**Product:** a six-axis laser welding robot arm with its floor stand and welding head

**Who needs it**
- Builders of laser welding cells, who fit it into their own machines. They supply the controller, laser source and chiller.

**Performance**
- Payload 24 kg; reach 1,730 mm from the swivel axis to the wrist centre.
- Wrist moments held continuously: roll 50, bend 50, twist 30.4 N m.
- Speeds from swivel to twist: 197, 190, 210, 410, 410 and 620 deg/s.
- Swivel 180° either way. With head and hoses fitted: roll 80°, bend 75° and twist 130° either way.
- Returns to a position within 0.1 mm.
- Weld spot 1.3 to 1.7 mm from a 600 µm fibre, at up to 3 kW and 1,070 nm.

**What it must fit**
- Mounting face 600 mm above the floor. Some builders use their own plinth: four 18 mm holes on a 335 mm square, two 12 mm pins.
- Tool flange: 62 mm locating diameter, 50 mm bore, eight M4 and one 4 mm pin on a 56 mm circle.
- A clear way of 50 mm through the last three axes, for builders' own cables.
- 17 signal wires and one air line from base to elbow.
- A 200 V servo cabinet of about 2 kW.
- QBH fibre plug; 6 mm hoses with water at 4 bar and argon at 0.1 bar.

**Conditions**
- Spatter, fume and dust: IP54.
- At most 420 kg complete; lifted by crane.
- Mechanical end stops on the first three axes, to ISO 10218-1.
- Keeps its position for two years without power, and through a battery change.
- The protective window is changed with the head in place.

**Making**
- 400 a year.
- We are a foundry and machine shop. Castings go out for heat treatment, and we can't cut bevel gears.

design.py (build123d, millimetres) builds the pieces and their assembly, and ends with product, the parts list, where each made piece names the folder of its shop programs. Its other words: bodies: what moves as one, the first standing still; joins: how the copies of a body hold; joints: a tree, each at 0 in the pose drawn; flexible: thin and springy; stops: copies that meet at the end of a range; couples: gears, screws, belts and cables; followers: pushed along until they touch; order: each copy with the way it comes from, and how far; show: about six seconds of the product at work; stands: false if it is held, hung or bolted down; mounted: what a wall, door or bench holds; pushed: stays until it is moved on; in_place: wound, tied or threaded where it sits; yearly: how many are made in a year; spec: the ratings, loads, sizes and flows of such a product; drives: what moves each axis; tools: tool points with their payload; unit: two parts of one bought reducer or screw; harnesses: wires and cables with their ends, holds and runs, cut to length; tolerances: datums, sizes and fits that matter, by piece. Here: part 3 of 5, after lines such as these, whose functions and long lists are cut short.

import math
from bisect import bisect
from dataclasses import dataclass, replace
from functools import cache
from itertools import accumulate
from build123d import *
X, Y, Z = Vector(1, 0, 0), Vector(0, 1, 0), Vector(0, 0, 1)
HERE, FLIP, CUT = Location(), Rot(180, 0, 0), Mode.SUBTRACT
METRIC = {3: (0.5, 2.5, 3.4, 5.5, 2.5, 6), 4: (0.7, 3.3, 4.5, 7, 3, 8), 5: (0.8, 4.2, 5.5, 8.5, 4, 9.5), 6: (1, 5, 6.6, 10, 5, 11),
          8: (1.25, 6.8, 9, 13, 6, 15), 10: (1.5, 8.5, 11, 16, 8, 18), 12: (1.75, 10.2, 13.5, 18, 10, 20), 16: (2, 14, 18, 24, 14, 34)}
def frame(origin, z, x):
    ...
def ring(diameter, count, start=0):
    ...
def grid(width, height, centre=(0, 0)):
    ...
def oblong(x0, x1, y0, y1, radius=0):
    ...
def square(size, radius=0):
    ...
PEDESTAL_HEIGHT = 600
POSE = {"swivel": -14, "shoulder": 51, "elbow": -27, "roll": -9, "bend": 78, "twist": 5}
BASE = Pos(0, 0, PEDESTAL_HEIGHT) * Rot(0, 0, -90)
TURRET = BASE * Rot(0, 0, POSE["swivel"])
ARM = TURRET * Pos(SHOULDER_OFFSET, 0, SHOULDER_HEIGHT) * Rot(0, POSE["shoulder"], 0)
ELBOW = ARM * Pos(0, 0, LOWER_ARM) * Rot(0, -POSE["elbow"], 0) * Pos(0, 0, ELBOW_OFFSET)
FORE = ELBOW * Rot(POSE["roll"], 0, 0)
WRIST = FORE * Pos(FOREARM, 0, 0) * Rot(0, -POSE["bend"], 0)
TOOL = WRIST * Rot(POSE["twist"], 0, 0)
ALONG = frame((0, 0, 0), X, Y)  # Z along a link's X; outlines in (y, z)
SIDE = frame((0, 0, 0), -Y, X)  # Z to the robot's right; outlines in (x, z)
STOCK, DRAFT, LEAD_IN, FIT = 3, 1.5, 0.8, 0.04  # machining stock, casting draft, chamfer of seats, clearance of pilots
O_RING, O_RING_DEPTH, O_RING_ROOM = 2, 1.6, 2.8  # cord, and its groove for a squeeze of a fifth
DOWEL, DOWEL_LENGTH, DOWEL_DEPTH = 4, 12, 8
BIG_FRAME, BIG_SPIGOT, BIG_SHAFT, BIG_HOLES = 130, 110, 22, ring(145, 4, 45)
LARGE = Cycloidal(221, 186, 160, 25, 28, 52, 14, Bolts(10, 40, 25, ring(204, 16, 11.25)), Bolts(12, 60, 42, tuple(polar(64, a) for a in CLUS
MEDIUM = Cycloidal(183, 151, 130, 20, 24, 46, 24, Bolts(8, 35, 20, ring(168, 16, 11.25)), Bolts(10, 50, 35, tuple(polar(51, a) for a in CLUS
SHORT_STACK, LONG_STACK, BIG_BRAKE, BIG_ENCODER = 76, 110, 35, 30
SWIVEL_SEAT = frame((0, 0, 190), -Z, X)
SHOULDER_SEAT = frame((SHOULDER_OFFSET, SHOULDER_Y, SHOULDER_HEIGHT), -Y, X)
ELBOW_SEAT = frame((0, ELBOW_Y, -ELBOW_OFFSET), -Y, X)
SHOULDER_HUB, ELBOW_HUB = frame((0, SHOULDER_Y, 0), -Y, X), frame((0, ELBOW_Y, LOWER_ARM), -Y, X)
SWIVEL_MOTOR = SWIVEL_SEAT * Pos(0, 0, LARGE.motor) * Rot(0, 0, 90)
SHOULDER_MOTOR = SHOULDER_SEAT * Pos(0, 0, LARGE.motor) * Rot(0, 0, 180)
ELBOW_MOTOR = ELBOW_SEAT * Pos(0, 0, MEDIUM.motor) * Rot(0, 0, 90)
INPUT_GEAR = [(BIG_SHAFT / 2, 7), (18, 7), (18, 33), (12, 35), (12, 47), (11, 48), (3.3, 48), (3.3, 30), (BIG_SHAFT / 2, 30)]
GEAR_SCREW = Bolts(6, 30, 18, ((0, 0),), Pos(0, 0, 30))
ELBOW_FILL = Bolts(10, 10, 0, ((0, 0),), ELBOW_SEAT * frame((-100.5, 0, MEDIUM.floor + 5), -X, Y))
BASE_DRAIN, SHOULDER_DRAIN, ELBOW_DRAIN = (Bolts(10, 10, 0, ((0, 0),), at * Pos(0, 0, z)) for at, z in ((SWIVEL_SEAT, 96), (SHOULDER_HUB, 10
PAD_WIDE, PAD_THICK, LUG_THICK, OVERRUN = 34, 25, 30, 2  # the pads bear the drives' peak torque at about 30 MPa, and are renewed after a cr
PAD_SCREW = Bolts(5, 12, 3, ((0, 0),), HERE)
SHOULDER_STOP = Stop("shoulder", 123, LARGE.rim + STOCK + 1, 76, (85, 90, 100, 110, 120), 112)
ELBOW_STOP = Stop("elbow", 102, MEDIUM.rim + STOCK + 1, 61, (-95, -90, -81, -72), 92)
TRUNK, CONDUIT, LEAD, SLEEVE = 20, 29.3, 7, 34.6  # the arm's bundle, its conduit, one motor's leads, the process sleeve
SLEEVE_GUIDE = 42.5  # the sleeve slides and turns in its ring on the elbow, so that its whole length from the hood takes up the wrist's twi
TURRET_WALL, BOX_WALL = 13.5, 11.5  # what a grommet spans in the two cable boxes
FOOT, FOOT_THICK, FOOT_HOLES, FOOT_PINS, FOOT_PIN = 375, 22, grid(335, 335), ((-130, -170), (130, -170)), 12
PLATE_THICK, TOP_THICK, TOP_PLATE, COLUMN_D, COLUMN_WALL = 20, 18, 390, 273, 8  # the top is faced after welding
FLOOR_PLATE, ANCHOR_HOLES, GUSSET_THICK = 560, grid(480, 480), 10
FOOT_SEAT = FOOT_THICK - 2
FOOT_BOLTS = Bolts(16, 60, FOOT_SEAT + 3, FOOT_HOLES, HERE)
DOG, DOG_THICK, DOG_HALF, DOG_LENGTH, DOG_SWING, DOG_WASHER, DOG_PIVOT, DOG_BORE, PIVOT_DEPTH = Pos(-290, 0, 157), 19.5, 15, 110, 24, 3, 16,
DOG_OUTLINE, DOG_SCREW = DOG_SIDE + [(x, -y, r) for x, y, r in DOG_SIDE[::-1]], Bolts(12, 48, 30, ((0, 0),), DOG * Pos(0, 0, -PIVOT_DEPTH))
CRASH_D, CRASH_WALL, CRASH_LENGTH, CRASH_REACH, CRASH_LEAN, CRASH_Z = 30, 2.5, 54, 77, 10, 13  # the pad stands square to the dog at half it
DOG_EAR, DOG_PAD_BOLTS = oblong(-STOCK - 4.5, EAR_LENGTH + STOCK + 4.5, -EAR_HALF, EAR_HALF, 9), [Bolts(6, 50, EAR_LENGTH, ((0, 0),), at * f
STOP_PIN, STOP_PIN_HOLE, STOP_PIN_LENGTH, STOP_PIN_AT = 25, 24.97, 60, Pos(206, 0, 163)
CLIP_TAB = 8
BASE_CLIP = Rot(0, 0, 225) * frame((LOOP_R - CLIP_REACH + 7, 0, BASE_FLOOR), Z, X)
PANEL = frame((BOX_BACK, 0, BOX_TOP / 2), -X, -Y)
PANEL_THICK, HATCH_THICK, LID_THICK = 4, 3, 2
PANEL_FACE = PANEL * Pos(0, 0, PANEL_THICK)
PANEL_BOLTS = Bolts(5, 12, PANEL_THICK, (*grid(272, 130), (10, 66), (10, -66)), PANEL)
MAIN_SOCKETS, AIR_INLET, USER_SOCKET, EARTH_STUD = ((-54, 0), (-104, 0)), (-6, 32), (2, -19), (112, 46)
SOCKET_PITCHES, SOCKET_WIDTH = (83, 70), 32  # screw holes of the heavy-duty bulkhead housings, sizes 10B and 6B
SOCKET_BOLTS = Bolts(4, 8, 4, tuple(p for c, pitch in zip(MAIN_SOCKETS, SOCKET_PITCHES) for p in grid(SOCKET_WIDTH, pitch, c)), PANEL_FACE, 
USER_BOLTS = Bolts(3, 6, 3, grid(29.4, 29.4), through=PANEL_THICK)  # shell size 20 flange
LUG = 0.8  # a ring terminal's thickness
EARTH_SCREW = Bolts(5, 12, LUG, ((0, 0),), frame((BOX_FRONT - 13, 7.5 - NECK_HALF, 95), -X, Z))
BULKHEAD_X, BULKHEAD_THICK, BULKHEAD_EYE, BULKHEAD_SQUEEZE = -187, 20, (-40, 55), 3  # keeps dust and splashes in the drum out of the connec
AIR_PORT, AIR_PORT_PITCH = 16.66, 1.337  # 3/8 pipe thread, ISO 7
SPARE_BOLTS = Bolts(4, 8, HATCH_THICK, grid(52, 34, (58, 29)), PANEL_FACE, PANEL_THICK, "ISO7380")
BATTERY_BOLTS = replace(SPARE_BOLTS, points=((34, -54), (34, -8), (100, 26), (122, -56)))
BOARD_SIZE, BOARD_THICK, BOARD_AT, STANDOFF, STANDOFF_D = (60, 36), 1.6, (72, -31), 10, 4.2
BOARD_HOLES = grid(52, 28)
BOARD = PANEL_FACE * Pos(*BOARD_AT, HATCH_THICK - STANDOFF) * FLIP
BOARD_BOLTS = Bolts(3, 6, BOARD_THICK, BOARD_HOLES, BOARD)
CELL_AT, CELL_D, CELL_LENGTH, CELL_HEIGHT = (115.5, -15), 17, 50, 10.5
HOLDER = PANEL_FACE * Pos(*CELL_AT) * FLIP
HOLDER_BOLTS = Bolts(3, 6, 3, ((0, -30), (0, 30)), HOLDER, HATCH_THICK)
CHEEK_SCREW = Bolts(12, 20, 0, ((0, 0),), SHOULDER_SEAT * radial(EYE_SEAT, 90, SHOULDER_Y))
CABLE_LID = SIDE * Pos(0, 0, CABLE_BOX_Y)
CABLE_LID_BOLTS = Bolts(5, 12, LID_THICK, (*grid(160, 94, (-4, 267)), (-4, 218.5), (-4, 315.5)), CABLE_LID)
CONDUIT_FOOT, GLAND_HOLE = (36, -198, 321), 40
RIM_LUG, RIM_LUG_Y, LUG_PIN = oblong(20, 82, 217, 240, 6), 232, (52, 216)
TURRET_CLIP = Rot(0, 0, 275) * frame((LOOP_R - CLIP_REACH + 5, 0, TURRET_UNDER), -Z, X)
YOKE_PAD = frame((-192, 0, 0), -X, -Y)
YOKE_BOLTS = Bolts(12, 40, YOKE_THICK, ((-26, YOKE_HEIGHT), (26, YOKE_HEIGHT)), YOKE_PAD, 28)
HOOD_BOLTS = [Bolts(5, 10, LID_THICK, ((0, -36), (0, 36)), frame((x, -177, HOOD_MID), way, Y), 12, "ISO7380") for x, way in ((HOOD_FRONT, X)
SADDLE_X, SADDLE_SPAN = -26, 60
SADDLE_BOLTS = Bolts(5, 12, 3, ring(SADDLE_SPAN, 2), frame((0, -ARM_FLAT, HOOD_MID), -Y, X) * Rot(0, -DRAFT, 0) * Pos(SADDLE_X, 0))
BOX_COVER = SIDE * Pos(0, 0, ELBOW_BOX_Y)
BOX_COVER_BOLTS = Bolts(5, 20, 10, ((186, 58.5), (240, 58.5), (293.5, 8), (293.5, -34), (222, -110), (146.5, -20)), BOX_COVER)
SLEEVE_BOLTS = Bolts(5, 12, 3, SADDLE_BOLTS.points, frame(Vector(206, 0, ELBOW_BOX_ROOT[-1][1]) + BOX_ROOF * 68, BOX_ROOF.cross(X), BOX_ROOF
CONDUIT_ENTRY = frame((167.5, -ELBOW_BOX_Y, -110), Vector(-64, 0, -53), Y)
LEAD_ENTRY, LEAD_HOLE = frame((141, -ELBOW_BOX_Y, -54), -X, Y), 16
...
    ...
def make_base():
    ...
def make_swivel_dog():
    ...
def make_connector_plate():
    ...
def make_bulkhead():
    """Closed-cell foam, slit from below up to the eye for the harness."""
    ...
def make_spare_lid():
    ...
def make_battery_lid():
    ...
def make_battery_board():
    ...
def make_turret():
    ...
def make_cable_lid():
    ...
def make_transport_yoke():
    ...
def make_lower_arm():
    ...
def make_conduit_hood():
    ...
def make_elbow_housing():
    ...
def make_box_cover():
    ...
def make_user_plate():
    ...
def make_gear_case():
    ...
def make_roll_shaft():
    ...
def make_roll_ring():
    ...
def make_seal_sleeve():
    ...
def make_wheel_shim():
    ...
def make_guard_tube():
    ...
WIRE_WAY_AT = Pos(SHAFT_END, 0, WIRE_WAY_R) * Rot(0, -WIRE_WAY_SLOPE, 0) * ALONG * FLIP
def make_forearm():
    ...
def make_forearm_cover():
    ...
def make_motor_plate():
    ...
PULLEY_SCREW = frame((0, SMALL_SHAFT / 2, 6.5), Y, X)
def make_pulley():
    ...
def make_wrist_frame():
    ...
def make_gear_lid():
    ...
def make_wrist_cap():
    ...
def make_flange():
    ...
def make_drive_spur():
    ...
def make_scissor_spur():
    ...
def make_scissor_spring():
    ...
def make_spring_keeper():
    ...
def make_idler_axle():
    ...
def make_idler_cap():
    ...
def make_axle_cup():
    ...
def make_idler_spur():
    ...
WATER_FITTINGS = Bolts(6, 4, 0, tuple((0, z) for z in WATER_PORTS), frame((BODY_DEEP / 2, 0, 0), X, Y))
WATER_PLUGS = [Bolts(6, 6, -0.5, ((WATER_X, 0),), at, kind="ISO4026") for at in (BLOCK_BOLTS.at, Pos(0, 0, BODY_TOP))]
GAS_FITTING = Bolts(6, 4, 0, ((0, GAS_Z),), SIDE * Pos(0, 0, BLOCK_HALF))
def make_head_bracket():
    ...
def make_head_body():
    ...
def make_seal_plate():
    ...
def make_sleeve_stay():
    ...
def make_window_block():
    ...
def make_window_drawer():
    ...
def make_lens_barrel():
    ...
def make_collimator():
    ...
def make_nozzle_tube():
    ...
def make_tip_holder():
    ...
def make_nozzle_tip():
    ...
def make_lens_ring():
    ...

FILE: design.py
# ================================================================ bought parts
@cache
def make_screw(kind, size, length):
    _, _, _, head, flats, _ = METRIC[size]
    r, tip = size / 2, min(0.12 * size, 0.6)
    heads = {"ISO4762": [(r, 0), (head / 2, 0), (head / 2, 0.9 * size), (0.45 * head, size)], "ISO7380": [(r, 0), (0.95 * size, 0), (0.95 * size, 0.08 * size), (0.75 * size, 0.42 * size, 0.7 * size), (0.4 * size, 0.55 * size)],
             "ISO10642": [(r, -0.62 * size), (1.12 * size, 0)], "ISO4026": [(r, 0)]}
    top = heads[kind][-1][1]
    with BuildPart() as screw:
        turned([(0, -length), (r - tip, -length), (r, tip - length), *heads[kind], (0, top)])
        slab(ring((flats if kind == "ISO4762" else 0.55 * size) / math.cos(math.pi / 6), 6), top - 0.45 * size, top, mode=CUT)
    return screw.part


def screws(place, *groups):
    return [place * b.at * Pos(x, y, b.grip) * make_screw(b.kind, b.size, b.length) for b in groups for x, y in b.points]


def hexagon(flats, z0, z1, at=HERE):
    slab(ring(flats / math.cos(math.pi / 6), 6), z0, z1, at)


@cache
def make_nut(size, flats, height):
    with BuildPart() as nut:
        hexagon(flats, 0, height)
        disc(size, 0, height, mode=CUT)
    return nut.part


@cache
def make_ring(bore, outside, width):
    """A washer, shim, standoff, pin, bush, window or cell."""
    with BuildPart() as washer:
        disc(outside, 0, width, bore=bore)
    return washer.part


def make_inner_ring(bore, outside, width):
    return make_ring(bore, bore + 0.32 * (outside - bore), width)


@cache
def make_outer_ring(bore, outside, width):
    """With the rolling elements and shields."""
    inner, race = bore / 2 + 0.16 * (outside - bore) + 0.02, outside / 2 - 0.16 * (outside - bore)
    return revolved([(inner, 0.3), (race, 0.3), (race, 0), (outside / 2, 0), (outside / 2, width), (race, width), (race, width - 0.3), (inner, width - 0.3)])


def make_roller_ring(bore, outside, width, side):
    """The inner (-1) or outer (1) ring of a crossed roller bearing. The rollers stand on the outer ring, in the inner ring's V."""
    pitch, back = (bore + outside) / 4 + 0.01 * side, (outside if side > 0 else bore) / 2
    return revolved([(back, 0), (back, width), (pitch + side, width), (pitch + side, 0.7 * width), (pitch - 1, 0.7 * width - 0.5), (pitch - 0.2 * width - 0.5, width / 2),
                     (pitch - 1, 0.3 * width + 0.5), (pitch + side, 0.3 * width), (pitch + side, 0)])


def make_lip_seal(shaft, outside, width):
    r, rim = shaft / 2 - 0.1, outside / 2 + 0.05
    return revolved([(r + 0.8, 0), (rim, 0), (rim, width), (rim - 1.3, width), (rim - 1.3, 1.3), (r + 1.8, 1.3), (r + 1.8, width - 0.8), (r, width - 0.8), (r, width - 1.6)])


@cache
def make_o_ring(bore, cord=O_RING):
    with BuildPart() as seal:
        Torus((bore + cord) / 2, cord / 2)
    return seal.part


@cache
def make_cycloidal_case(unit):
    """Flange, pilots, pin ring and the outer races of the two main bearings."""
    bore, pilot = unit.carrier / 2 + 0.03, (unit.pilot - FIT) / 2
    with BuildPart() as case:
        turned([(bore, 6 - unit.back), (pilot - 1, 6 - unit.back), (pilot, 7 - unit.back), (pilot, -7.8), (pilot - 1.6, -7.8), (pilot - 1.6, -5), (pilot, -5), (pilot, 0), (unit.flange / 2, 0), (unit.flange / 2, unit.thick),
                (pilot, unit.thick), (pilot, unit.rim), (bore, unit.rim), (bore, 26), (bore + 5, 22), (bore + 5, 0), (bore, -4)])
        cleared(unit.case_bolts.on(HERE))
    return case.part


@cache
def make_cycloidal_carrier(unit):
    """Carrier with its spur gears, cranks and lobed discs."""
    r, inner, outer, floor = (unit.carrier - FIT) / 2, unit.seal - O_RING_ROOM / 2, unit.seal + O_RING_ROOM / 2, unit.out - O_RING_DEPTH
    with BuildPart() as carrier:
        turned([(19, -unit.back), (r, -unit.back), (r, -3.95), (r + 5, 0.05), (r + 5, 21.95), (r, 25.95), (r, unit.out - 1), (r - 1, unit.out), (outer, unit.out), (outer, floor),
                (inner, floor), (inner, unit.out), (22, unit.out), (22, unit.motor + 49), (12.5, unit.motor + 49), (12.5, unit.motor + 36), (19, unit.motor + 36)])
        tapped(unit.carrier_bolts.on(Pos(0, 0, unit.out)))
    return carrier.part


@cache
def make_input_gear():
    with BuildPart() as gear:
        turned(INPUT_GEAR)
        key(BIG_SHAFT, 7, 30, CUT)
    return gear.part


# A servo motor's flange face is z = 0; its shaft points to +Z and its power socket to +X.
def big_sockets(stack):
    """The mouths of the power and the encoder socket."""
    return frame((BIG_FRAME / 2 + 12, 0, 20 - stack), X, Z), frame((0, 56, -stack - BIG_BRAKE - BIG_ENCODER / 2), Y, Z)


@cache
def make_big_stator(stack):
    half = BIG_FRAME / 2
    with BuildPart() as stator:
        slab(square(BIG_FRAME, 26), -stack, 0)
        for x, y in grid(2 * half + 12, 2 * half + 12):
            slab(oblong(x - 29, x + 29, y - 29, y + 29, 8), -stack, -12, mode=CUT)
        for turn in (90, 180, 270):
            for y in (-24, 0, 24):
                slab(oblong(half - 2.5, half + 5, y - 4, y + 4, 2), -stack, -18, Rot(0, 0, turn), CUT)
        disc(BIG_SPIGOT - FIT, 0, 5)
        disc(26, -13, 0, big_sockets(stack)[0])
        disc(80, 9 - stack, -11, mode=CUT)
        disc(BIG_SHAFT + 3.1, -stack, 5, mode=CUT)
        holes(9, BIG_HOLES, -12, 0)
    return stator.part


@cache
def make_big_rotor(stack):
    end, r = -stack - BIG_BRAKE - 12, BIG_SHAFT / 2
    with BuildPart() as rotor:
        turned([(0, end), (r + 1.5, end), (r + 1.5, 9.1 - stack), (39.5, 9.1 - stack), (39.5, -11.1), (r + 1.5, -11.1), (r + 1.5, 6), (r - 0.01, 6), (r - 0.01, 29.5), (r - 0.5, 30), (0, 30)])
        key(BIG_SHAFT, 9, 29)
        tapped(GEAR_SCREW)
    return rotor.part


@cache
def make_big_brake():
    with BuildPart() as brake:
        slab([(x, y, 8) for x, y in ring(130, 8, 22.5)], -BIG_BRAKE, 0)
        chamfer(brake.edges().group_by(Axis.Z)[0], 5)
        disc(BIG_SHAFT + 3.4, -BIG_BRAKE, 0, mode=CUT)
    return brake.part


@cache
def make_big_encoder():
    with BuildPart() as encoder:
        turned([(0, -BIG_ENCODER), (41, -BIG_ENCODER, 5), (45, 0), (30, 0), (30, -18), (0, -18)])
        disc(14, -16, 0, big_sockets(-BIG_BRAKE)[1])
    return encoder.part


SMALL_SOCKETS = frame((SMALL_FRAME / 2, 0, -SMALL_STACK - SMALL_BRAKE / 2), X, Y), frame((SMALL_FRAME / 2 - 4, 0, -SMALL_STACK - SMALL_BRAKE - SMALL_ENCODER / 2), X, Y)


@cache
def make_small_stator():
    with BuildPart() as stator:
        slab(square(SMALL_FRAME, 7), -SMALL_STACK, 0)
        for x, y in grid(SMALL_FRAME, SMALL_FRAME):
            slab(oblong(x - 9.5, x + 9.5, y - 9.5, y + 9.5, 4), -SMALL_STACK, -6, mode=CUT)
        disc(SMALL_SPIGOT - FIT, 0, 3)
        disc(34, 7 - SMALL_STACK, -9, mode=CUT)
        disc(SMALL_SHAFT + 0.1, -SMALL_STACK, 3, mode=CUT)
        holes(4.5, SMALL_HOLES, -6, 0)
    return stator.part


@cache
def make_small_rotor(shaft):
    end, r = -SMALL_STACK - SMALL_BRAKE - 10, SMALL_SHAFT / 2 - 0.01
    with BuildPart() as rotor:
        turned([(0, end), (r, end), (r, 7.1 - SMALL_STACK), (16.6, 7.1 - SMALL_STACK), (16.6, -9.1), (r, -9.1), (r, shaft - 0.5), (r - 0.5, shaft), (0, shaft)])
        key(SMALL_SHAFT, 8, shaft - 0.5)
        if shaft == ROLL_MOTOR_SHAFT:
            tapped(PINION_SCREW)
    return rotor.part


@cache
def make_small_brake(sealed=False):
    with BuildPart() as brake:
        turned([(7.2, -SMALL_BRAKE), (28, -SMALL_BRAKE, 2), (28, 0), (7.2, 0)])
        slab(square(18, 9) if sealed else oblong(-8, 8, -6, 6, 1), -6, 0, Pos(0, 0, SMALL_STACK) * SMALL_SOCKETS[0])
    return brake.part


@cache
def make_small_encoder(sealed=False):
    with BuildPart() as encoder:
        turned([(0, -SMALL_ENCODER), (20, -SMALL_ENCODER, 3), (21, 0), (16, 0), (16, -14), (0, -14)])
        slab(square(14, 7) if sealed else oblong(-9, 9, -4, 4, 1), -9, 0, Pos(0, 0, SMALL_STACK + SMALL_BRAKE) * SMALL_SOCKETS[1])
    return encoder.part


def make_roll_case():
    pilot = (ROLL_PILOT - FIT) / 2
    with BuildPart() as case:
        turned([(51.5, 145.9), (34.03, 145.9), (34.03, 135), (56, 135), (56, ROLL_SEAT - 10), (ROLL_FLANGE / 2, ROLL_SEAT - 10), (ROLL_FLANGE / 2, ROLL_SEAT), (pilot, ROLL_SEAT), (pilot, 175), (pilot - 1, 176), (47.05, 176), (47.05, 172), (51.05, 168), (47.05, 164), (47.05, 162.2), (51.5, 162.2)])
        holes(5.5, ROLL_CASE_BOLTS.points, ROLL_SEAT - 10, ROLL_SEAT)
    return case.part


def make_roll_output():
    with BuildPart() as output:
        turned([(50.1, 146), (51.1, 146), (51.1, 162), (47, 162), (47, 164.02), (50.98, 168), (47, 171.98), (47, ROLL_OUT), (32, ROLL_OUT), (32, 177.5), (28.5, 177.5), (28.5, 160), (50.1, 160)])
        tapped(ROLL_SHAFT_BOLTS.on(Pos(0, 0, ROLL_OUT)))
    return output.part


def make_roll_generator():
    spigot, rim = (WHEEL_SPIGOT - FIT) / 2, WHEEL_FLANGE / 2
    with BuildPart() as generator:
        turned([(28.5, ROLL_IN - 3), (spigot, ROLL_IN - 3), (spigot, ROLL_IN), (rim, ROLL_IN), (rim, ROLL_IN + 6), (37, ROLL_IN + 6), (37, 134.95), (34, 134.95), (34, 146), (50, 146), (50, 158), (28.5, 158)])
        holes(3, ROLL_GEAR_BOLTS.points, ROLL_IN, ROLL_IN + 6)
    return generator.part


def make_wave_case(end):
    """Circular spline and outer race. end: of its pilot."""
    pilot = (WAVE_PILOT - FIT) / 2
    with BuildPart() as case:
        turned([(42.55, end), (pilot - 0.5, end), (pilot, end + 0.5), (pilot, 0), (WAVE_FLANGE / 2, 0), (WAVE_FLANGE / 2, 7), (9.05, 7), (9.05, 4), (42.55, 4), (42.55, end + 8), (44.55, end + 6), (42.55, end + 4)])
        cleared(WAVE_CASE_BOLTS.on(HERE), 5)
    return case.part

def wave_output(case_end, nose, face):
    """Flexspline and inner race. nose: the profile from the axis out to the end of the boss; face: from the boss's foot outward."""
    boss, end = (WAVE_BOSS - FIT) / 2, nose[-1][1]
    turned([*nose, (boss - 0.4, end), (boss, end + 0.4), (boss, face[0][1]), *face, (42.5, case_end + 4.02), (44.48, case_end + 6), (42.5, case_end + 7.98), (42.5, 3.5), (31, 3.5), (31, case_end + 5), (0, case_end + 5)])


def make_bend_output():
    with BuildPart() as output:
        wave_output(BEND_CASE, [(0, BEND_BOSS_END)], [(42.5, BEND_OUT)])
        holes(5, ring(76, 16), BEND_OUT, BEND_OUT + 10)
    return output.part


def make_twist_output():
    end, recess, floor = SPUR_TOP - DRIVE_SEAT, LID_COLLAR / 2 + 1, GEAR_RIM + LID_HEIGHT + 1 - DRIVE_SEAT
    with BuildPart() as output:
        wave_output(TWIST_OUT, [(0, end + 3), (8, end + 3), (8, end), (TWIST_NOSE / 2, end), (TWIST_NOSE / 2, end + TWIST_RELIEF)], [(recess, floor), (recess, TWIST_OUT), (42.5, TWIST_OUT)])
        holes(SPUR_BOLTS.size, SPUR_BOLTS.points, end, end + SPUR_BOLTS.thread)
    return output.part


@cache
def make_wave_generator():
    r = SMALL_SHAFT / 2 - 0.01
    with BuildPart() as generator:
        turned([(0, -4.5), (30.9, -4.5), (30.9, 3.5), (9, 3.5), (9, 8), (r, 8), (r, 18.5), (r - 0.5, 19), (0, 19)])
        key(SMALL_SHAFT, 8, 18.5)
    return generator.part


def make_roll_wheel():
    face, back = ROLL_IN - ROLL_APEX - ROLL_GEAR_BOLTS.grip, ROLL_IN - ROLL_APEX - WHEEL_SHIM
    with BuildPart() as wheel:
        bevel(BEVEL_WHEEL, BEVEL_PINION, 58, ROLL_BACKLASH, [(38.4, face), (WHEEL_FLANGE / 2, face), (WHEEL_FLANGE / 2, back), (WHEEL_SPIGOT / 2, back), (WHEEL_SPIGOT / 2, back - 3), (29, back - 3)])
        holes(3.4, ROLL_GEAR_BOLTS.points, face, back)
    return wheel.part


def make_roll_pinion():
    end, tip = ROLL_PAD_Y - 5, ROLL_PAD_Y - ROLL_MOTOR_SHAFT
    with BuildPart() as pinion:
        bevel(BEVEL_PINION, BEVEL_WHEEL, 0, ROLL_BACKLASH, [(14, 44), (14, end), (0, end)])
        seat(SMALL_SHAFT, end - tip + PINION_SHIM, Pos(0, 0, end), 0.5)
        key(SMALL_SHAFT, tip, end, CUT)
        cleared(PINION_SCREW.on(Pos(0, 0, tip) * FLIP), 10)
    return pinion.part


def make_twist_wheel():
    back, pilot = WHEEL_BACK - IDLER_X, WHEEL_PILOT / 2 - 0.005
    with BuildPart() as wheel:
        bevel(BEVEL_WHEEL, BEVEL_PINION, 58, TWIST_BACKLASH, [(38.4, back - 4), (42.5, back - 3), (42.5, back), (pilot, back), (pilot, back + 2.3), (pilot - 0.3, back + 2.6), (29, back + 2.6)])
        holes(3, WHEEL_BOLTS.points, back - 5.5, back)
    return wheel.part


def make_twist_pinion():
    hub, (_, outside, width), (lower, upper) = IDLER_HUB / 2 - 0.01, IDLER_BEARING, IDLER_BEARING_Y
    with BuildPart() as pinion:
        bevel(BEVEL_PINION, BEVEL_WHEEL, outside - 3, TWIST_BACKLASH, [(19, SPUR_Y), (hub, SPUR_Y), (hub, SPUR_TOP - 0.5), (hub - 0.5, SPUR_TOP), (outside / 2 - 1.5, SPUR_TOP)])
        key(IDLER_HUB, SPUR_Y, SPUR_TOP - 0.5)
        for span in ((lower - 1, lower + width), (upper, SPUR_TOP)):
            disc(outside + 0.02, *span, mode=CUT)
    return pinion.part


def make_mesh_spring():
    """At its free height; the rim lies at z = 0."""
    bore, outside, thick = MESH_SPRING
    return revolved([(outside / 2, 0), (outside / 2, thick), (bore / 2, MESH_SPRING_FREE), (bore / 2, MESH_SPRING_FREE - thick)])


def make_belt(side):
    span, r = BELT_SPAN[side], PULLEY_D / 2
    with BuildPart() as belt:
        with BuildSketch():
            with Locations((span / 2, 0)):
                SlotCenterToCenter(span, PULLEY_D + 3.4)
                SlotCenterToCenter(span, PULLEY_D, mode=CUT)
                with GridLocations(BELT_PITCH, 2 * r - 1, int(span / BELT_PITCH) - 5, 2):  # the teeth in mesh are left off
                    Circle(1.5)
        extrude(amount=BELT_WIDTH)
    return belt.part


@cache
def make_stop_pad(stop):
    half = (stop.top - stop.floor - 1) / 2
    with BuildPart() as pad:
        slab(oblong(-PAD_WIDE / 2, PAD_WIDE / 2, -half, half, 2), 0, PAD_THICK)
        cleared(PAD_SCREW, PAD_THICK)
    return pad.part


@cache
def make_crash_pad():
    """An aluminium tube between a tapped foot and a conical nose."""
    r, nose = CRASH_D / 2, CRASH_D / 2 * math.tan(math.radians(CRASH_LEAN))
    bore, hole = r - CRASH_WALL, DOG_PAD_BOLTS[0].size / 2
    return revolved([(hole, 0), (r, 0), (r, CRASH_LENGTH - nose, 1), (0, CRASH_LENGTH), (0, CRASH_LENGTH - 6), (bore, CRASH_LENGTH - 6), (bore, 3), (2 * hole, 3), (2 * hole, 8), (hole, 8)])


def make_dog_screw():
    r, shoulder, top, tip = DOG_SCREW.size / 2, DOG_PIVOT / 2 - 0.01, DOG_SCREW.grip, DOG_SCREW.grip - DOG_SCREW.length
    with BuildPart() as screw:
        turned([(0, tip), (r - 1, tip), (r, tip + 1), (r, 0), (shoulder, 0), (shoulder, top), (12, top), (12, top + 10), (11, top + 11), (0, top + 11)])
        slab(ring(9.2, 6), top + 5, top + 11, mode=CUT)
    return screw.part


def clip_eye(diameter):
    return frame((diameter / 2 + CLIP_TAB, 0, diameter / 2 + 2), Y, X)


@cache
def make_clip(diameter):
    eye = clip_eye(diameter)
    with BuildPart() as clip:
        slab(oblong(-7, eye.position.X, -7.5, 7.5), 0, 2)
        disc(diameter + 3.8, -7.5, 7.5, eye)
        disc(diameter, -8, 8, eye * Pos(0, -0.01), CUT)
        disc(6.4, 0, 2, mode=CUT)
    return clip.part


def saddle_eye(diameter):
    return frame((0, 0, diameter / 2 + 3), Y, X)


def make_saddle(diameter):
    with BuildPart() as clamp:
        slab(oblong(-SADDLE_SPAN / 2 - 6, SADDLE_SPAN / 2 + 6, -9, 9, 3), 0, 3)
        disc(diameter + 5, -9, 9, saddle_eye(diameter))
        disc(diameter + 0.1, -10, 10, saddle_eye(diameter), CUT)
        holes(5.5, ring(SADDLE_SPAN, 2), 0, 3)
    return clamp.part


@cache
def make_grommet(hole, bore, wall):
    return revolved([(bore / 2, -wall - 3), (hole / 2, -wall - 3), (hole / 2 + 1.5, -wall), (hole / 2 + 0.1, -wall), (hole / 2 + 0.1, 0), (hole / 2 + 4, 0), (hole / 2 + 4, 4, 2), (bore / 2, 4)])


@cache
def make_lead_bush():
    """Grips the wrist's leads, and lets them bend over its flared mouths."""
    r, rim, half = BUSH_BORE / 2, WIRE_WAY / 2 + 0.35, BUSH_LENGTH / 2
    return revolved([(r + 0.8, -half), (rim, -half), (rim, half), (r + 0.8, half), (r, half - 3), (r, 3 - half)])


MAIN_SOCKET_HEIGHT = 26


def make_main_socket(pitch):
    half = pitch / 2
    with BuildPart() as housing:
        slab(oblong(-21.5, 21.5, -5 - half, half + 5, 5), 0, 4)
        slab(oblong(-20, 20, 6 - half, half - 6, 5), 4, MAIN_SOCKET_HEIGHT)
        slab(oblong(-17, 17, 9.5 - half, half - 9.5, 2), -12, 0)
        slab(oblong(-17, 17, 9 - half, half - 9, 3), MAIN_SOCKET_HEIGHT - 2, MAIN_SOCKET_HEIGHT, mode=CUT)
        holes(4.5, grid(SOCKET_WIDTH, pitch), 0, 4)
    return housing.part


@cache
def make_user_socket():
    with BuildPart() as housing:
        slab(square(38, 4), 0, 3)
        turned([(0, -12), (14.3, -12), (14.3, 3), (16, 3), (16, 20, 2), (0, 20)])
        holes(3.4, USER_BOLTS.points, 0, 3)
    return housing.part


@cache
def make_air_union():
    with BuildPart() as union:
        hexagon(24, 0, 10)
        turned([(0, -22), (7, -22), (7, -12), (10, -12), (10, 0), (0, 0)])
        turned([(0, -22), (2.5, -22), (2.5, 1), (AIR_PORT / 2, 1), (AIR_PORT / 2, 10), (0, 10)], mode=CUT)
    return union.part


@cache
def make_air_plug():
    with BuildPart() as plug:
        disc(AIR_PORT, 3, 13)
        slab(ring(9.2, 6), 8, 13, mode=CUT)
    return plug.part


def make_cell_holder():
    with BuildPart() as holder:
        slab(oblong(-10, 10, -34, 34, 3), 0, HOLDER_BOLTS.grip)
        slab(oblong(-9.7, 9.7, -16, 16), HOLDER_BOLTS.grip, CELL_HEIGHT + 3)
        disc(CELL_D, -CELL_LENGTH / 2, CELL_LENGTH / 2, frame((0, 0, CELL_HEIGHT), Y, X), CUT)
        cleared(HOLDER_BOLTS.on(HERE))
    return holder.part


def make_lens(focal_length):
    """Plano-convex. The curved side lies in the seat, toward the parallel beam."""
    radius = (SILICA_INDEX - 1) * focal_length
    with BuildPart() as lens:
        with Locations((0, 0, math.sqrt(radius ** 2 - (APERTURE / 2 - 0.2) ** 2))):
            Sphere(radius)
        disc(LENS_D, -LENS_THICK, 0, mode=Mode.INTERSECT)
        disc(LENS_D, 0, LENS_THICK)
    return lens.part


def make_window_seal():
    r, rim = APERTURE / 2, LENS_D / 2 + 0.35
    return revolved([(r, 0), (rim, 0), (rim, 1.2), (rim - 0.8, 2), (r + 0.8, 2), (r, 1.2)])


def make_knob(bolts):
    r = bolts.size / 2
    return revolved([(0, -bolts.length), (r, -bolts.length), (r, 0), (4, 0), (4, 6, 0.5), (8, 6, 0.4), (8, 9.5, 0.4), (0, 9.5)])


FITTING_MOUTH = frame((0, 16, 10), Y, X)


@cache
def make_elbow_fitting():
    with BuildPart() as fitting:
        disc(6, -4, 0)
        hexagon(9, 0, 4)
        turned([(0, 4), (4.5, 4), (4.5, 16, 2), (0, 16)])
        disc(10.5, -14, 0, FITTING_MOUTH)
        disc(3, -4, 11, mode=CUT)
        disc(4, -16, 0, FITTING_MOUTH, CUT)
    return fitting.part


RECEIVER_LENGTH, FIBRE_PLUG_LENGTH, FIBRE_TIP = 48, 112, 44  # the fibre ends in the collimating lens's focus
PLUG_NIPPLES = [frame((0, side * 20, 16), (0, side, 0.8), X) for side in (-1, 1)]  # cooling water in and out


def make_fibre_receiver():
    return revolved([(8, -10), (15, -10), (15, 0), (19, 0), (19, 16), (17, 17), (17, 34), (19, 35), (19, RECEIVER_LENGTH, 2), (8, RECEIVER_LENGTH)])


def make_fibre_plug():
    with BuildPart() as plug:
        turned([(0, -FIBRE_TIP), (7.98, -FIBRE_TIP), (7.98, 0), (13, 0), (13, 14), (11.5, 16), (11.5, FIBRE_PLUG_LENGTH - 12), (7, FIBRE_PLUG_LENGTH), (0, FIBRE_PLUG_LENGTH)])
        for nipple in PLUG_NIPPLES:
            disc(8, -14, 0, nipple)
    return plug.part


# ================================================================ places
GROUND = BASE * Pos(0, 0, -PEDESTAL_HEIGHT)
MAIN_SEATS = [(TURRET * SWIVEL_SEAT, BASE * SWIVEL_SEAT), (TURRET * SHOULDER_SEAT, ARM * SHOULDER_HUB), (ELBOW * ELBOW_SEAT, ARM * ELBOW_HUB)]  # of each case and its carrier
PAD_BOLTS = SHOULDER_STOP.bolts(TURRET * SHOULDER_SEAT) + ELBOW_STOP.bolts(ELBOW * ELBOW_SEAT)
SHORT_MOTORS, LONG_MOTOR = [TURRET * SWIVEL_MOTOR, ELBOW * ELBOW_MOTOR], TURRET * SHOULDER_MOTOR
MAIN_MOTORS = [SHORT_MOTORS[0], LONG_MOTOR, SHORT_MOTORS[1]]
SMALL_MOTORS = [ELBOW * ROLL_MOTOR, FORE * WRIST_MOTOR[-1], FORE * WRIST_MOTOR[1]]
ROLL_ROTOR = ELBOW * frame(ROLL_MOTOR.position, Y, -X)
PULLEYS = [at for side in (-1, 1) for at in (FORE * WRIST_MOTOR[side] * Pos(0, 0, 8 + PULLEY_WIDTH) * FLIP, FORE * PRONG_SEAT[side] * Pos(0, 0, 8))]
BELTS = {side: FORE * frame(spot(PRONG_SEAT[side], 0, 0, 9.25), Y * side, MOTOR_SEAT[side].position - PRONG_SEAT[side].position) for side in (-1, 1)}
USER_SOCKETS = [BASE * PANEL_FACE * Pos(*USER_SOCKET), ELBOW * USER_PLATE * Pos(*ELBOW_SOCKET, PANEL_THICK)]
AIR_UNIONS = [BASE * PANEL_FACE * Pos(*AIR_INLET), ELBOW * USER_PLATE * Pos(*ELBOW_AIR, PANEL_THICK)]
CLIPS = [BASE * BASE_CLIP, TURRET * TURRET_CLIP]
SADDLE, SLEEVE_CLIP = ARM * SADDLE_BOLTS.at, HEAD * STAY_AT * STAY_CLIP
CONDUIT_GROMMETS = [TURRET * Pos(*CONDUIT_FOOT), ELBOW * CONDUIT_ENTRY * Pos(0, 0, 0.8)]
LEAD_GROMMETS = [ELBOW * LEAD_ENTRY * Pos(0, 0, 0.5), ELBOW * USER_PLATE * Pos(*ELBOW_GROMMET, PANEL_THICK)]
LEAD_BUSHES = [FORE * WIRE_WAY_AT * Pos(0, 0, -BUSH_DEPTH), FORE * ALONG * Pos(0, WIRE_WAY_R, ROLL_BEARING_X - 2)]
EARTH = BASE * PANEL * Pos(*EARTH_STUD) * FLIP
IDLER_BEARINGS = [WRIST * IDLER * Pos(0, 0, y) for y in IDLER_BEARING_Y]
BARREL = HEAD * Pos(0, 0, BODY_TOP)
LENS_SEATS = [BARREL * Pos(0, 0, BARREL_LENGTH - BARREL_CELL - 6), HEAD * BLOCK_BOLTS.at * Pos(0, 0, -FOCUS_CELL - 6)]
RECEIVER = BARREL * Pos(0, 0, BARREL_LENGTH + COLLIMATOR_LENGTH)
FIBRE_PLUG = RECEIVER * Pos(0, 0, RECEIVER_LENGTH)
NOZZLE = HEAD * Pos(0, 0, BLOCK_BOTTOM) * FLIP
TIP = NOZZLE * Pos(0, 0, NOZZLE_LENGTH + HOLDER_LENGTH)
FITTINGS = [HEAD * ports.at * Pos(*p) for ports in (WATER_FITTINGS, GAS_FITTING) for p in ports.points]
GREASE_PORTS = [(BASE, BASE_DRAIN), (TURRET, fill_port(SWIVEL_SEAT)), (TURRET, fill_port(SHOULDER_SEAT)), (ARM, SHOULDER_DRAIN), (ARM, ELBOW_DRAIN), (ELBOW, ELBOW_FILL)]
DOWELS = [(WRIST * GEAR_LID_BOLTS.at, GEAR_LID_PINS), (WRIST * CAP_BOLTS.at, CAP_PINS), (HEAD * Pos(0, 0, BLOCK_TOP) * FLIP, BLOCK_PINS)]
BEVEL_RATIO = BEVEL_WHEEL / BEVEL_PINION
IDLER_TURN = -POSE["twist"] * BEVEL_RATIO
TWIST_SPUR, SCISSOR = (WRIST * Rot(0, 180 / SPUR_TEETH - IDLER_TURN + side * SCISSOR_TURN, 0) for side in (-1, 1))

if __name__ == "__main__":
    gusset, cover, motor_plate, pulley, lens_ring = make_gusset(), make_forearm_cover(), make_motor_plate(), make_pulley(), make_lens_ring()
    assembly = Compound(children=[
        GROUND * make_floor_plate(),  # Floor plate-1
        GROUND * Pos(0, 0, PLATE_THICK) * make_column(),  # Column-1
        *[GROUND * Rot(0, 0, 45 + 90 * k) * frame((COLUMN_D / 2, GUSSET_THICK / 2, PLATE_THICK), -Y, X) * gusset for k in range(4)],  # Gusset
        BASE * Pos(0, 0, -TOP_THICK) * make_top_plate(),  # Top plate-1
        *[BASE * Pos(x, y, -15) * make_ring(0, FOOT_PIN, 30) for x, y in FOOT_PINS],  # Foot pin
        BASE * make_base(),  # Base-1
        BASE * DOG * make_ring(17, 30, DOG_WASHER),  # Dog washer-1
        BASE * DOG * Pos(0, 0, DOG_WASHER) * make_swivel_dog(),  # Swivel dog-1
        BASE * DOG_SCREW.at * make_dog_screw(),  # Dog screw-1
        *[BASE * b.at * FLIP * make_crash_pad() for b in DOG_PAD_BOLTS],  # Swivel stop pad
        *screws(BASE, *DOG_PAD_BOLTS),  # Ear screw
        *[BASE * Pos(x, y, FOOT_SEAT) * make_ring(17, 30, 3) for x, y in FOOT_HOLES],  # Foot washer
        *screws(BASE, FOOT_BOLTS),  # Foot bolt
        *[BASE * Pos(x, y, -TOP_THICK - 14.8) * make_nut(16, 24, 14.8) for x, y in FOOT_HOLES],  # Foot nut
        BASE * ALONG * Pos(0, 0, BULKHEAD_X - BULKHEAD_THICK / 2) * make_bulkhead(),  # Foam bulkhead-1
        *screws(BASE, EARTH_SCREW),  # Earth screw
        BASE * PANEL * make_connector_plate(),  # Connector plate-1
        *screws(BASE, PANEL_BOLTS),  # Panel screw
        BASE * PANEL_FACE * Pos(*MAIN_SOCKETS[0]) * make_main_socket(SOCKET_PITCHES[0]),  # Power socket-1
        BASE * PANEL_FACE * Pos(*MAIN_SOCKETS[1]) * make_main_socket(SOCKET_PITCHES[1]),  # Signal socket-1
        *screws(BASE, SOCKET_BOLTS),  # Main socket screw
        *[at * make_user_socket() for at in USER_SOCKETS],  # User socket
        *screws(HERE, *map(USER_BOLTS.on, USER_SOCKETS)),  # Small screw
        *[at * make_air_union() for at in AIR_UNIONS],  # Air union
        *[at * make_air_plug() for at in AIR_UNIONS],  # Air plug
        *[at * Pos(0, 0, -PANEL_THICK - 5) * make_nut(20, 24, 5) for at in AIR_UNIONS],  # Air union nut
        EARTH * Pos(0, 0, -PANEL_THICK) * FLIP * make_screw("ISO4762", 5, 16),  # Earth stud-1
        *[EARTH * Pos(0, 0, z) * make_nut(5, 8, 4.7) for z in (0, 4.7 + 2 * LUG)],  # Earth nut
        BASE * PANEL_FACE * make_spare_lid(),  # Spare lid-1
        BASE * PANEL_FACE * make_battery_lid(),  # Battery lid-1
        *screws(BASE, SPARE_BOLTS, BATTERY_BOLTS),  # Lid screw
        *[BASE * BOARD * Pos(x, y, -STANDOFF) * make_ring(3, STANDOFF_D, STANDOFF) for x, y in BOARD_HOLES],  # Standoff
        BASE * BOARD * make_battery_board(),  # Battery board-1
        BASE * HOLDER * make_cell_holder(),  # Battery holder-1
        BASE * HOLDER * frame((0, -CELL_LENGTH / 2, CELL_HEIGHT), Y, X) * make_ring(0, CELL_D, CELL_LENGTH),  # Encoder battery-1
        *screws(BASE, BOARD_BOLTS, HOLDER_BOLTS),  # Small screw
        *[at * make_clip(TRUNK) for at in CLIPS],  # Harness clip
        *screws(HERE, *map(clip_bolt, CLIPS)),  # Clip screw

        TURRET * make_turret(),  # Turret-1
        TURRET * STOP_PIN_AT * make_ring(0, STOP_PIN, STOP_PIN_LENGTH),  # Swivel stop pin-1
        TURRET * CABLE_LID * make_cable_lid(),  # Cable lid-1
        *screws(TURRET, CABLE_LID_BOLTS),  # Panel screw
        TURRET * Pos(*LUG_PIN, 220) * make_ring(0, FOOT_PIN, 60),  # Lug pin-1
        TURRET * YOKE_PAD * make_transport_yoke(),  # Transport yoke-1
        *screws(TURRET, YOKE_BOLTS),  # Yoke screw
        *screws(TURRET, CHEEK_SCREW),  # Blanking screw
        *[case * make_cycloidal_case(LARGE) for case, _ in MAIN_SEATS[:2]],  # Main reducer case
        *[carrier * make_cycloidal_carrier(LARGE) for _, carrier in MAIN_SEATS[:2]],  # Main reducer carrier
        *[at * make_input_gear() for at in MAIN_MOTORS[:2]],  # Main input gear
        *[case * Pos(0, 0, -6.4) * make_o_ring(LARGE.pilot - 3.6) for case, _ in MAIN_SEATS[:2]],  # Main case O-ring
        *[carrier * Pos(0, 0, LARGE.out - O_RING_DEPTH / 2) * make_o_ring(2 * LARGE.seal - O_RING) for _, carrier in MAIN_SEATS[:2]],  # Main carrier O-ring
        *screws(HERE, *[LARGE.case_bolts.on(case) for case, _ in MAIN_SEATS[:2]]),  # Main case screw
        *screws(HERE, *[LARGE.carrier_bolts.on(carrier * Pos(0, 0, LARGE.out)) for _, carrier in MAIN_SEATS[:2]]),  # Main carrier screw
        MAIN_SEATS[2][0] * make_cycloidal_case(MEDIUM),  # Elbow reducer case-1
        MAIN_SEATS[2][1] * make_cycloidal_carrier(MEDIUM),  # Elbow reducer carrier-1
        MAIN_MOTORS[2] * make_input_gear(),  # Elbow input gear-1
        MAIN_SEATS[2][0] * Pos(0, 0, -6.4) * make_o_ring(MEDIUM.pilot - 3.6),  # Elbow case O-ring-1
        MAIN_SEATS[2][1] * Pos(0, 0, MEDIUM.out - O_RING_DEPTH / 2) * make_o_ring(2 * MEDIUM.seal - O_RING),  # Elbow carrier O-ring-1
        *screws(ELBOW, MEDIUM.case_bolts.on(ELBOW_SEAT)),  # Elbow case screw
        *screws(ARM, MEDIUM.carrier_bolts.on(ELBOW_HUB * Pos(0, 0, MEDIUM.out))),  # Elbow carrier screw
        *[at * make_big_stator(SHORT_STACK) for at in SHORT_MOTORS],  # Main motor stator
        *[at * make_big_rotor(SHORT_STACK) for at in SHORT_MOTORS],  # Main motor rotor
        *[at * Pos(0, 0, -SHORT_STACK) * make_big_brake() for at in SHORT_MOTORS],  # Main motor brake
        *[at * Pos(0, 0, -SHORT_STACK - BIG_BRAKE) * make_big_encoder() for at in SHORT_MOTORS],  # Main motor encoder
        LONG_MOTOR * make_big_stator(LONG_STACK),  # Shoulder motor stator-1
        LONG_MOTOR * make_big_rotor(LONG_STACK),  # Shoulder motor rotor-1
        LONG_MOTOR * Pos(0, 0, -LONG_STACK) * make_big_brake(),  # Shoulder motor brake-1
        LONG_MOTOR * Pos(0, 0, -LONG_STACK - BIG_BRAKE) * make_big_encoder(),  # Shoulder motor encoder-1
        *[at * Pos(0, 0, O_RING_DEPTH / 2) * make_o_ring(BIG_SPIGOT) for at in MAIN_MOTORS],  # Motor O-ring
        *screws(HERE, *[LARGE.motor_bolts.on(at * FLIP) for at in MAIN_MOTORS]),  # Main motor screw
        *screws(HERE, *[GEAR_SCREW.on(at * GEAR_SCREW.at) for at in MAIN_MOTORS]),  # Input gear screw
        *[link * port.at * Pos(*port.points[0], -0.5) * make_screw("ISO4026", 10, 9) for link, port in GREASE_PORTS],  # Grease plug

        *[b.at * make_stop_pad(SHOULDER_STOP) for b in PAD_BOLTS[:2]],  # Shoulder stop pad
        *[b.at * make_stop_pad(ELBOW_STOP) for b in PAD_BOLTS[2:4]],  # Elbow stop pad
        *screws(HERE, *PAD_BOLTS),  # Pad screw

        ARM * make_lower_arm(),  # Lower arm-1
        SADDLE * make_saddle(CONDUIT),  # Conduit clamp-1
        *screws(ARM, SADDLE_BOLTS),  # Panel screw
        ARM * make_conduit_hood(),  # Conduit hood-1
        *screws(ARM, *HOOD_BOLTS),  # Hood screw
        *[at * make_grommet(GLAND_HOLE, CONDUIT, TURRET_WALL) for at in CONDUIT_GROMMETS],  # Conduit grommet

        ELBOW * make_elbow_housing(),  # Elbow housing-1
        ELBOW * SLEEVE_BOLTS.at * make_saddle(SLEEVE_GUIDE),  # Sleeve clamp-1
        *screws(ELBOW, SLEEVE_BOLTS),  # Panel screw
        ELBOW * BOX_COVER * make_box_cover(),  # Box cover-1
        *screws(ELBOW, BOX_COVER_BOLTS, GEAR_CASE_BOLTS, ROLL_CASE_BOLTS),  # Housing screw
        ELBOW * USER_PLATE * make_user_plate(),  # User plate-1
        *screws(ELBOW, USER_PLATE_BOLTS),  # Cover screw
        LEAD_GROMMETS[0] * make_grommet(LEAD_HOLE, LEAD, BOX_WALL),  # Lead grommet-1
        LEAD_GROMMETS[1] * make_grommet(LEAD_HOLE, LEAD + 1, PANEL_THICK),  # Plate grommet-1
        ELBOW * make_gear_case(),  # Gear case-1
        ELBOW * ALONG * Pos(0, 0, CASE_BACK + 1) * make_lip_seal(*TUBE_SEAL),  # Tube seal-1
        SMALL_MOTORS[0] * make_small_stator(),  # Roll motor stator-1
        ROLL_ROTOR * make_small_rotor(ROLL_MOTOR_SHAFT),  # Roll motor rotor-1
        SMALL_MOTORS[0] * Pos(0, 0, -SMALL_STACK) * make_small_brake(sealed=True),  # Roll motor brake-1
        SMALL_MOTORS[0] * Pos(0, 0, -SMALL_STACK - SMALL_BRAKE) * make_small_encoder(sealed=True),  # Roll motor encoder-1
        ROLL_ROTOR * PINION_SCREW.at * make_ring(6, 12, PINION_SHIM),  # Pinion shim-1
        *screws(ROLL_ROTOR, PINION_SCREW),  # Pinion screw
        *[at * make_small_stator() for at in SMALL_MOTORS[1:]],  # Wrist motor stator
        *[at * make_small_rotor(BELT_SHAFT) for at in SMALL_MOTORS[1:]],  # Wrist motor rotor
        *[at * Pos(0, 0, -SMALL_STACK) * make_small_brake() for at in SMALL_MOTORS[1:]],  # Wrist motor brake
        *[at * Pos(0, 0, -SMALL_STACK - SMALL_BRAKE) * make_small_encoder() for at in SMALL_MOTORS[1:]],  # Wrist motor encoder
        *screws(ELBOW, ROLL_MOTOR_BOLTS),  # Roll motor screw
        ELBOW * ROLL_PINION * make_roll_pinion(),  # Roll bevel pinion-1
        ELBOW * ROLL_GEAR_BOLTS.at * make_wheel_shim(),  # Wheel shim-1
        ELBOW * ROLL_WHEEL * make_roll_wheel(),  # Roll bevel gear-1
        *screws(ELBOW, ROLL_GEAR_BOLTS),  # Roll gear screw
        ELBOW * ALONG * make_roll_case(),  # Roll circular spline-1
        ELBOW * ALONG * make_roll_generator(),  # Roll wave generator-1
        FORE * ALONG * make_roll_output(),  # Roll flexspline-1
        FORE * ALONG * make_roll_shaft(),  # Roll shaft-1
        *screws(FORE, ROLL_SHAFT_BOLTS),  # Roll screw
        FORE * ALONG * Pos(0, 0, ROLL_BEARING_X) * make_roller_ring(*ROLL_BEARING, -1),  # Roll bearing inner ring-1
        ELBOW * ALONG * Pos(0, 0, ROLL_BEARING_X) * make_roller_ring(*ROLL_BEARING, 1),  # Roll bearing outer ring-1
        ELBOW * ROLL_RING_BOLTS.at * make_roll_ring(),  # Roll clamp ring-1
        ELBOW * ROLL_RING_BOLTS.at * Pos(0, 0, 9.5) * FLIP * make_lip_seal(*ROLL_SEAL),  # Roll seal-1
        *screws(ELBOW, ROLL_RING_BOLTS),  # Roll screw
        FORE * ALONG * make_guard_tube(),  # Guard tube-1
        FORE * ALONG * Pos(0, 0, TUBE_GROOVE + O_RING_ROOM / 2) * make_o_ring(GROOVE_FLOOR + O_RING_DEPTH - O_RING),  # Tube O-ring-1

        FORE * make_forearm(),  # Forearm-1
        *[at * make_lead_bush() for at in LEAD_BUSHES],  # Lead bush
        FORE * ALONG * Pos(0, 0, FORE_BACK - SEAL_SLEEVE[-1][1]) * make_seal_sleeve(),  # Seal sleeve-1
        *screws(FORE, FOREARM_BOLTS),  # Forearm screw
        *[FORE * SIDE * Pos(0, 0, y) * cover for y in (FORE_HALF, -FORE_HALF - COVER_THICK)],  # Forearm cover
        *screws(FORE, *COVER_BOLTS),  # Cover screw
        *[FORE * at * motor_plate for at in MOTOR_SEAT.values()],  # Motor plate
        *screws(FORE, *[WRIST_MOTOR_BOLTS.on(at * FLIP) for at in MOTOR_SEAT.values()]),  # Wrist motor screw
        *screws(FORE, *map(MOTOR_PLATE_BOLTS.on, MOTOR_SEAT.values()), *map(WAVE_CASE_BOLTS.on, PRONG_SEAT.values())),  # Drive screw
        *[at * pulley for at in PULLEYS],  # Pulley
        *[at * PULLEY_SCREW * Pos(0, 0, 5.99) * make_screw("ISO4026", 3, 6) for at in PULLEYS],  # Set screw
        BELTS[-1] * make_belt(-1),  # Bend belt-1
        BELTS[1] * make_belt(1),  # Twist belt-1
        FORE * PRONG_SEAT[-1] * make_wave_case(BEND_CASE),  # Bend circular spline-1
        FORE * PRONG_SEAT[-1] * make_wave_generator(),  # Bend wave generator-1
        WRIST * SIDE * Pos(0, 0, DRIVE_SEAT) * make_bend_output(),  # Bend flexspline-1
        FORE * PRONG_SEAT[1] * make_wave_case(TWIST_OUT),  # Twist circular spline-1
        FORE * PRONG_SEAT[1] * make_wave_generator(),  # Twist wave generator-1
        TWIST_SPUR * LEFT * Pos(0, 0, DRIVE_SEAT) * make_twist_output(),  # Twist flexspline-1

        WRIST * make_wrist_frame(),  # Wrist frame-1
        *screws(ELBOW, ROLL_GREASE) + screws(WRIST, *WRIST_GREASE) + screws(ELBOW, ROLL_VENT),  # Gear plug
        WRIST * ALONG * Pos(0, 0, sum(PASSAGE_GROOVE) / 2) * make_o_ring(PASSAGE_SEAL - 0.2, PASSAGE_CORD),  # Passage O-ring-1
        *screws(WRIST, BEND_BOLTS),  # Bend screw
        TWIST_SPUR * LEFT * Pos(0, 0, SPUR_TOP - SPUR_WIDTH) * make_drive_spur(),  # Drive spur gear-1
        TWIST_SPUR * LEFT * Pos(*SCISSOR_PINS[0], SPUR_Y - SPRING_THICK) * make_ring(0, SCISSOR_PIN, SCISSOR_PIN_LENGTHS[0]),  # Drive gear pin-1
        SCISSOR * LEFT * Pos(0, 0, SPUR_Y) * make_scissor_spur(),  # Scissor spur gear-1
        SCISSOR * LEFT * Pos(*SCISSOR_PINS[1], SPUR_Y - SPRING_THICK) * make_ring(0, SCISSOR_PIN, SCISSOR_PIN_LENGTHS[1]),  # Scissor pin-1
        TWIST_SPUR * LEFT * Pos(0, 0, SPUR_Y - SPRING_THICK - 0.1) * Rot(0, 0, (sum(SCISSOR_ANGLES) + 360 - SPRING_ARC) / 2 + SCISSOR_TURN) * make_scissor_spring(),  # Scissor spring-1
        TWIST_SPUR * LEFT * Pos(0, 0, SPUR_Y - 6) * make_spring_keeper(),  # Spring keeper-1
        *screws(TWIST_SPUR, SPUR_BOLTS),  # Spur screw
        WRIST * LEFT * Pos(0, 0, SPUR_Y - 6 - CHEEK_BEARING[2]) * make_inner_ring(*CHEEK_BEARING),  # Cheek bearing inner ring-1
        WRIST * LEFT * Pos(0, 0, SPUR_Y - 6 - CHEEK_BEARING[2]) * make_outer_ring(*CHEEK_BEARING),  # Cheek bearing outer ring-1
        WRIST * IDLER * Pos(0, 0, SPUR_Y) * Rot(0, 0, IDLER_TURN) * make_idler_spur(),  # Idler spur gear-1
        WRIST * IDLER * Rot(0, 0, IDLER_TURN) * make_twist_pinion(),  # Twist bevel pinion-1
        WRIST * IDLER * make_idler_axle(),  # Idler axle-1
        WRIST * IDLER * make_idler_cap(),  # Axle cap-1
        *screws(WRIST * IDLER, AXLE_SCREW),  # Axle screw
        IDLER_BEARINGS[1] * FLIP * make_ring(10.05, 16, 1.5),  # Bearing spacer-1
        *[at * make_inner_ring(*IDLER_BEARING) for at in IDLER_BEARINGS],  # Idler bearing inner ring
        *[at * make_outer_ring(*IDLER_BEARING) for at in IDLER_BEARINGS],  # Idler bearing outer ring
        *[WRIST * IDLER * at * make_axle_cup() for at in (Pos(0, 0, GEAR_FLOOR), Pos(0, 0, GEAR_RIM) * FLIP)],  # Axle cup
        WRIST * IDLER * Pos(0, 0, CAP_TOP) * make_mesh_spring(),  # Mesh spring-1
        WRIST * IDLER * Pos(0, 0, CAP_TOP + MESH_SPRING_FITTED) * make_ring(4, 13, IDLER_SHIM),  # Shim-1
        *[at * Pos(*p, -DOWEL_DEPTH) * make_ring(0, DOWEL, DOWEL_LENGTH) for at, points in DOWELS for p in points],  # Dowel
        WRIST * GEAR_LID_BOLTS.at * make_gear_lid(),  # Gear lid-1
        WRIST * GEAR_LID_BOLTS.at * Pos(0, 0, LID_HEIGHT) * FLIP * make_lip_seal(*CHEEK_SEAL),  # Cheek seal-1
        *screws(WRIST, GEAR_LID_BOLTS),  # Gear lid screw
        WRIST * ALONG * Pos(0, 0, WHEEL_BACK) * make_outer_ring(*FLANGE_BEARING),  # Flange bearing outer ring-1
        TOOL * ALONG * Pos(0, 0, WHEEL_BACK) * make_inner_ring(*FLANGE_BEARING),  # Flange bearing inner ring-1
        WRIST * CAP_BOLTS.at * make_wrist_cap(),  # Wrist cap-1
        WRIST * CAP_BOLTS.at * Pos(0, 0, CAP_THICK - 0.5) * FLIP * make_lip_seal(*FLANGE_SEAL),  # Flange seal-1
        *screws(WRIST, CAP_BOLTS),  # Cap screw
        TOOL * frame((IDLER_X, 0, 0), X, Y) * make_twist_wheel(),  # Twist bevel gear-1
        TOOL * ALONG * make_flange(),  # Tool flange-1
        *screws(TOOL, WHEEL_BOLTS),  # Twist gear screw

        TOOL * TOOL_BOLTS.at * Pos(*TOOL_PIN, -5.5) * make_ring(0, TOOL_PIN_D, 12),  # Tool pin-1
        TOOL * TOOL_BOLTS.at * make_head_bracket(),  # Head bracket-1
        *screws(TOOL, TOOL_BOLTS),  # Tool screw
        HEAD * make_head_body(),  # Head body-1
        *screws(HEAD, HEAD_BOLTS),  # Head screw
        *screws(HEAD, *WATER_PLUGS),  # Water plug
        HEAD * make_window_block(),  # Window block-1
        *screws(HEAD, BLOCK_BOLTS),  # Block screw
        HEAD * Pos(0, 0, BLOCK_TOP) * make_seal_plate(),  # Seal plate-1
        HEAD * Pos(0, 0, BLOCK_TOP) * make_window_drawer(),  # Window drawer-1
        HEAD * Pos(0, 0, BLOCK_TOP) * DRAWER_KNOB.at * Pos(*DRAWER_KNOB.points[0]) * make_knob(DRAWER_KNOB),  # Drawer knob-1
        HEAD * DRAWER_LOCK.at * Pos(*DRAWER_LOCK.points[0], DRAWER_LOCK.grip) * make_knob(DRAWER_LOCK),  # Drawer lock screw-1
        HEAD * Pos(0, 0, BLOCK_TOP - WINDOW_SEAT) * make_ring(0, LENS_D, WINDOW_THICK),  # Protective window-1
        HEAD * Pos(0, 0, BLOCK_TOP - WINDOW_SEAT + WINDOW_THICK) * make_window_seal(),  # Window seal-1
        *screws(HEAD, DRAWER_BOLTS),  # Drawer screw
        LENS_SEATS[0] * make_lens(FOCAL_LENGTHS[0]),  # Collimating lens-1
        LENS_SEATS[1] * make_lens(FOCAL_LENGTHS[1]),  # Focusing lens-1
        *[at * Pos(0, 0, LENS_THICK) * lens_ring for at in LENS_SEATS],  # Lens ring
        BARREL * make_lens_barrel(),  # Lens barrel-1
        *screws(BARREL, BARREL_SCREW),  # Barrel screw
        BARREL * Pos(0, 0, BARREL_LENGTH) * make_collimator(),  # Collimator tube-1
        RECEIVER * make_fibre_receiver(),  # Fibre receiver-1
        FIBRE_PLUG * make_fibre_plug(),  # Fibre plug-1
        NOZZLE * make_nozzle_tube(),  # Nozzle tube-1
        NOZZLE * Pos(0, 0, NOZZLE_LENGTH) * make_tip_holder(),  # Tip holder-1
        TIP * make_nozzle_tip(),  # Nozzle tip-1
        *[at * make_elbow_fitting() for at in FITTINGS],  # Hose fitting
        HEAD * STAY_AT * make_sleeve_stay(),  # Sleeve stay-1
        *screws(HEAD * STAY_AT, STAY_BOLTS),  # Stay screw
        SLEEVE_CLIP * make_clip(SLEEVE),  # Sleeve clip-1
        *screws(HERE, clip_bolt(SLEEVE_CLIP)),  # Clip screw
    ])


# ================================================================ wiring
# Controller and laser source stand in cabinets of their own. What they feed, and through which cable:
#   3 x 200 V from six servo amplifiers, each with its current limit behind the cabinet's breaker: swivel and elbow 8 A, shoulder 13 A on two contacts a phase, wrist 2.8 A; power cable, Power socket-1
#   24 V from six brake outputs, 0.9 A or 0.3 A; power cable, Power socket-1
#   5 V, 0.15 A and one serial pair for each absolute encoder; encoder cable, Signal socket-1
#   each encoder cable's screen, by its drain wire and a frame-ground pin (FG) in every plug, from the encoder's case to the cabinet's earth; Signal socket-1
#   3.6 V, 24 uA for each encoder from the backup cell; battery board, J3
#   17 user wires of 1 A and one air line; from the base's plate to the elbow's
#   protective earth from the leading contact of Power socket-1 to the earth stud, and from there to the base and, by a wire of its own, to each motor's frame
#   1070 nm light, shielding gas, and cooling water through fibre plug and head body in turn; the sleeve outside the arm
# The two-channel stop circuit in the cabinet opens the amplifiers' contactors, lets all brakes fall in and inhibits the laser.
MOTOR_LEADS = {"swivel": ("AWG16", "AWG16", 8, 0.9), "shoulder": ("AWG16", "2.5 mm2", 6.5, 0.9), "elbow": ("AWG16", "AWG16", 8, 0.9),
               **dict.fromkeys(("roll", "bend", "twist"), ("AWG22", "AWG18", 2.8, 0.3))}  # phase wire, earth wire, amps of a phase wire and of the brake
MAIN_PLUGS, SEALED_PLUGS, INSIDE_PLUGS, WRIST_AXES = ("M23 6", "M12 8"), ("M17 6", "M12 8"), ("Micro-Fit 2x3", "JST PA 7"), ("bend", "twist")
WRIST_PLUGS = {"wrist": ("Micro-Fit 2x6", (262, -150, -22)), "wrist_enc": ("Nano-Fit 2x7", (262, -176, -22))}
PHASES, ENCODER_CORES, USER_WIRES = {"U": "red", "V": "white", "W": "blue"}, {"5V": "red", "0V": "black", "D+": "blue", "D-": "white", "FG": "green"}, 17
MOTOR_PINS = {"": 6, "_enc": len(ENCODER_CORES) + 2}  # of the power plug, and of the encoder's with its two battery leads


def end(on, by, at, out=Z, **more):
    return {"on": on, "by": by, "at": at.position, "out": way(at, out), "row": way(at, X if out != X else Z), **more}


def hold(at, along=Z, **by):
    return {**by, "at": at.position, "along": way(at, Vector(along).normalized())}


def led(at, *points):
    return [spot(at, *p) for p in points]


def run(cover, *via):
    return {"via": list(via), "cover": cover}


def motor_ends(axis, name, k, at, plugs, stack=None):
    """Leads that pass a closed hole get their housings after threading."""
    power, encoder = big_sockets(stack) if stack else SMALL_SOCKETS
    both = {"keyed": "reaches one socket only", "fitted_in_place": axis in ("elbow", "bend", "twist")}
    return {axis: end(f"{name} motor {'stator' if stack else 'brake'}-{k}", plugs[0], at * power, **both), f"{axis}_enc": end(f"{name} motor encoder-{k}", plugs[1], at * encoder, **both)}


def wrist_plugs(other, side):
    """One side of the two plug pairs in the elbow's cable box, where the wrist's harness parts from the arm's."""
    return {name: {"by": by, "at": spot(ELBOW, *at), "out": way(ELBOW, Z * side), "row": way(ELBOW, X), "body": "elbow housing", "mates": f"{other}.{name}"} for name, (by, at) in WRIST_PLUGS.items()}
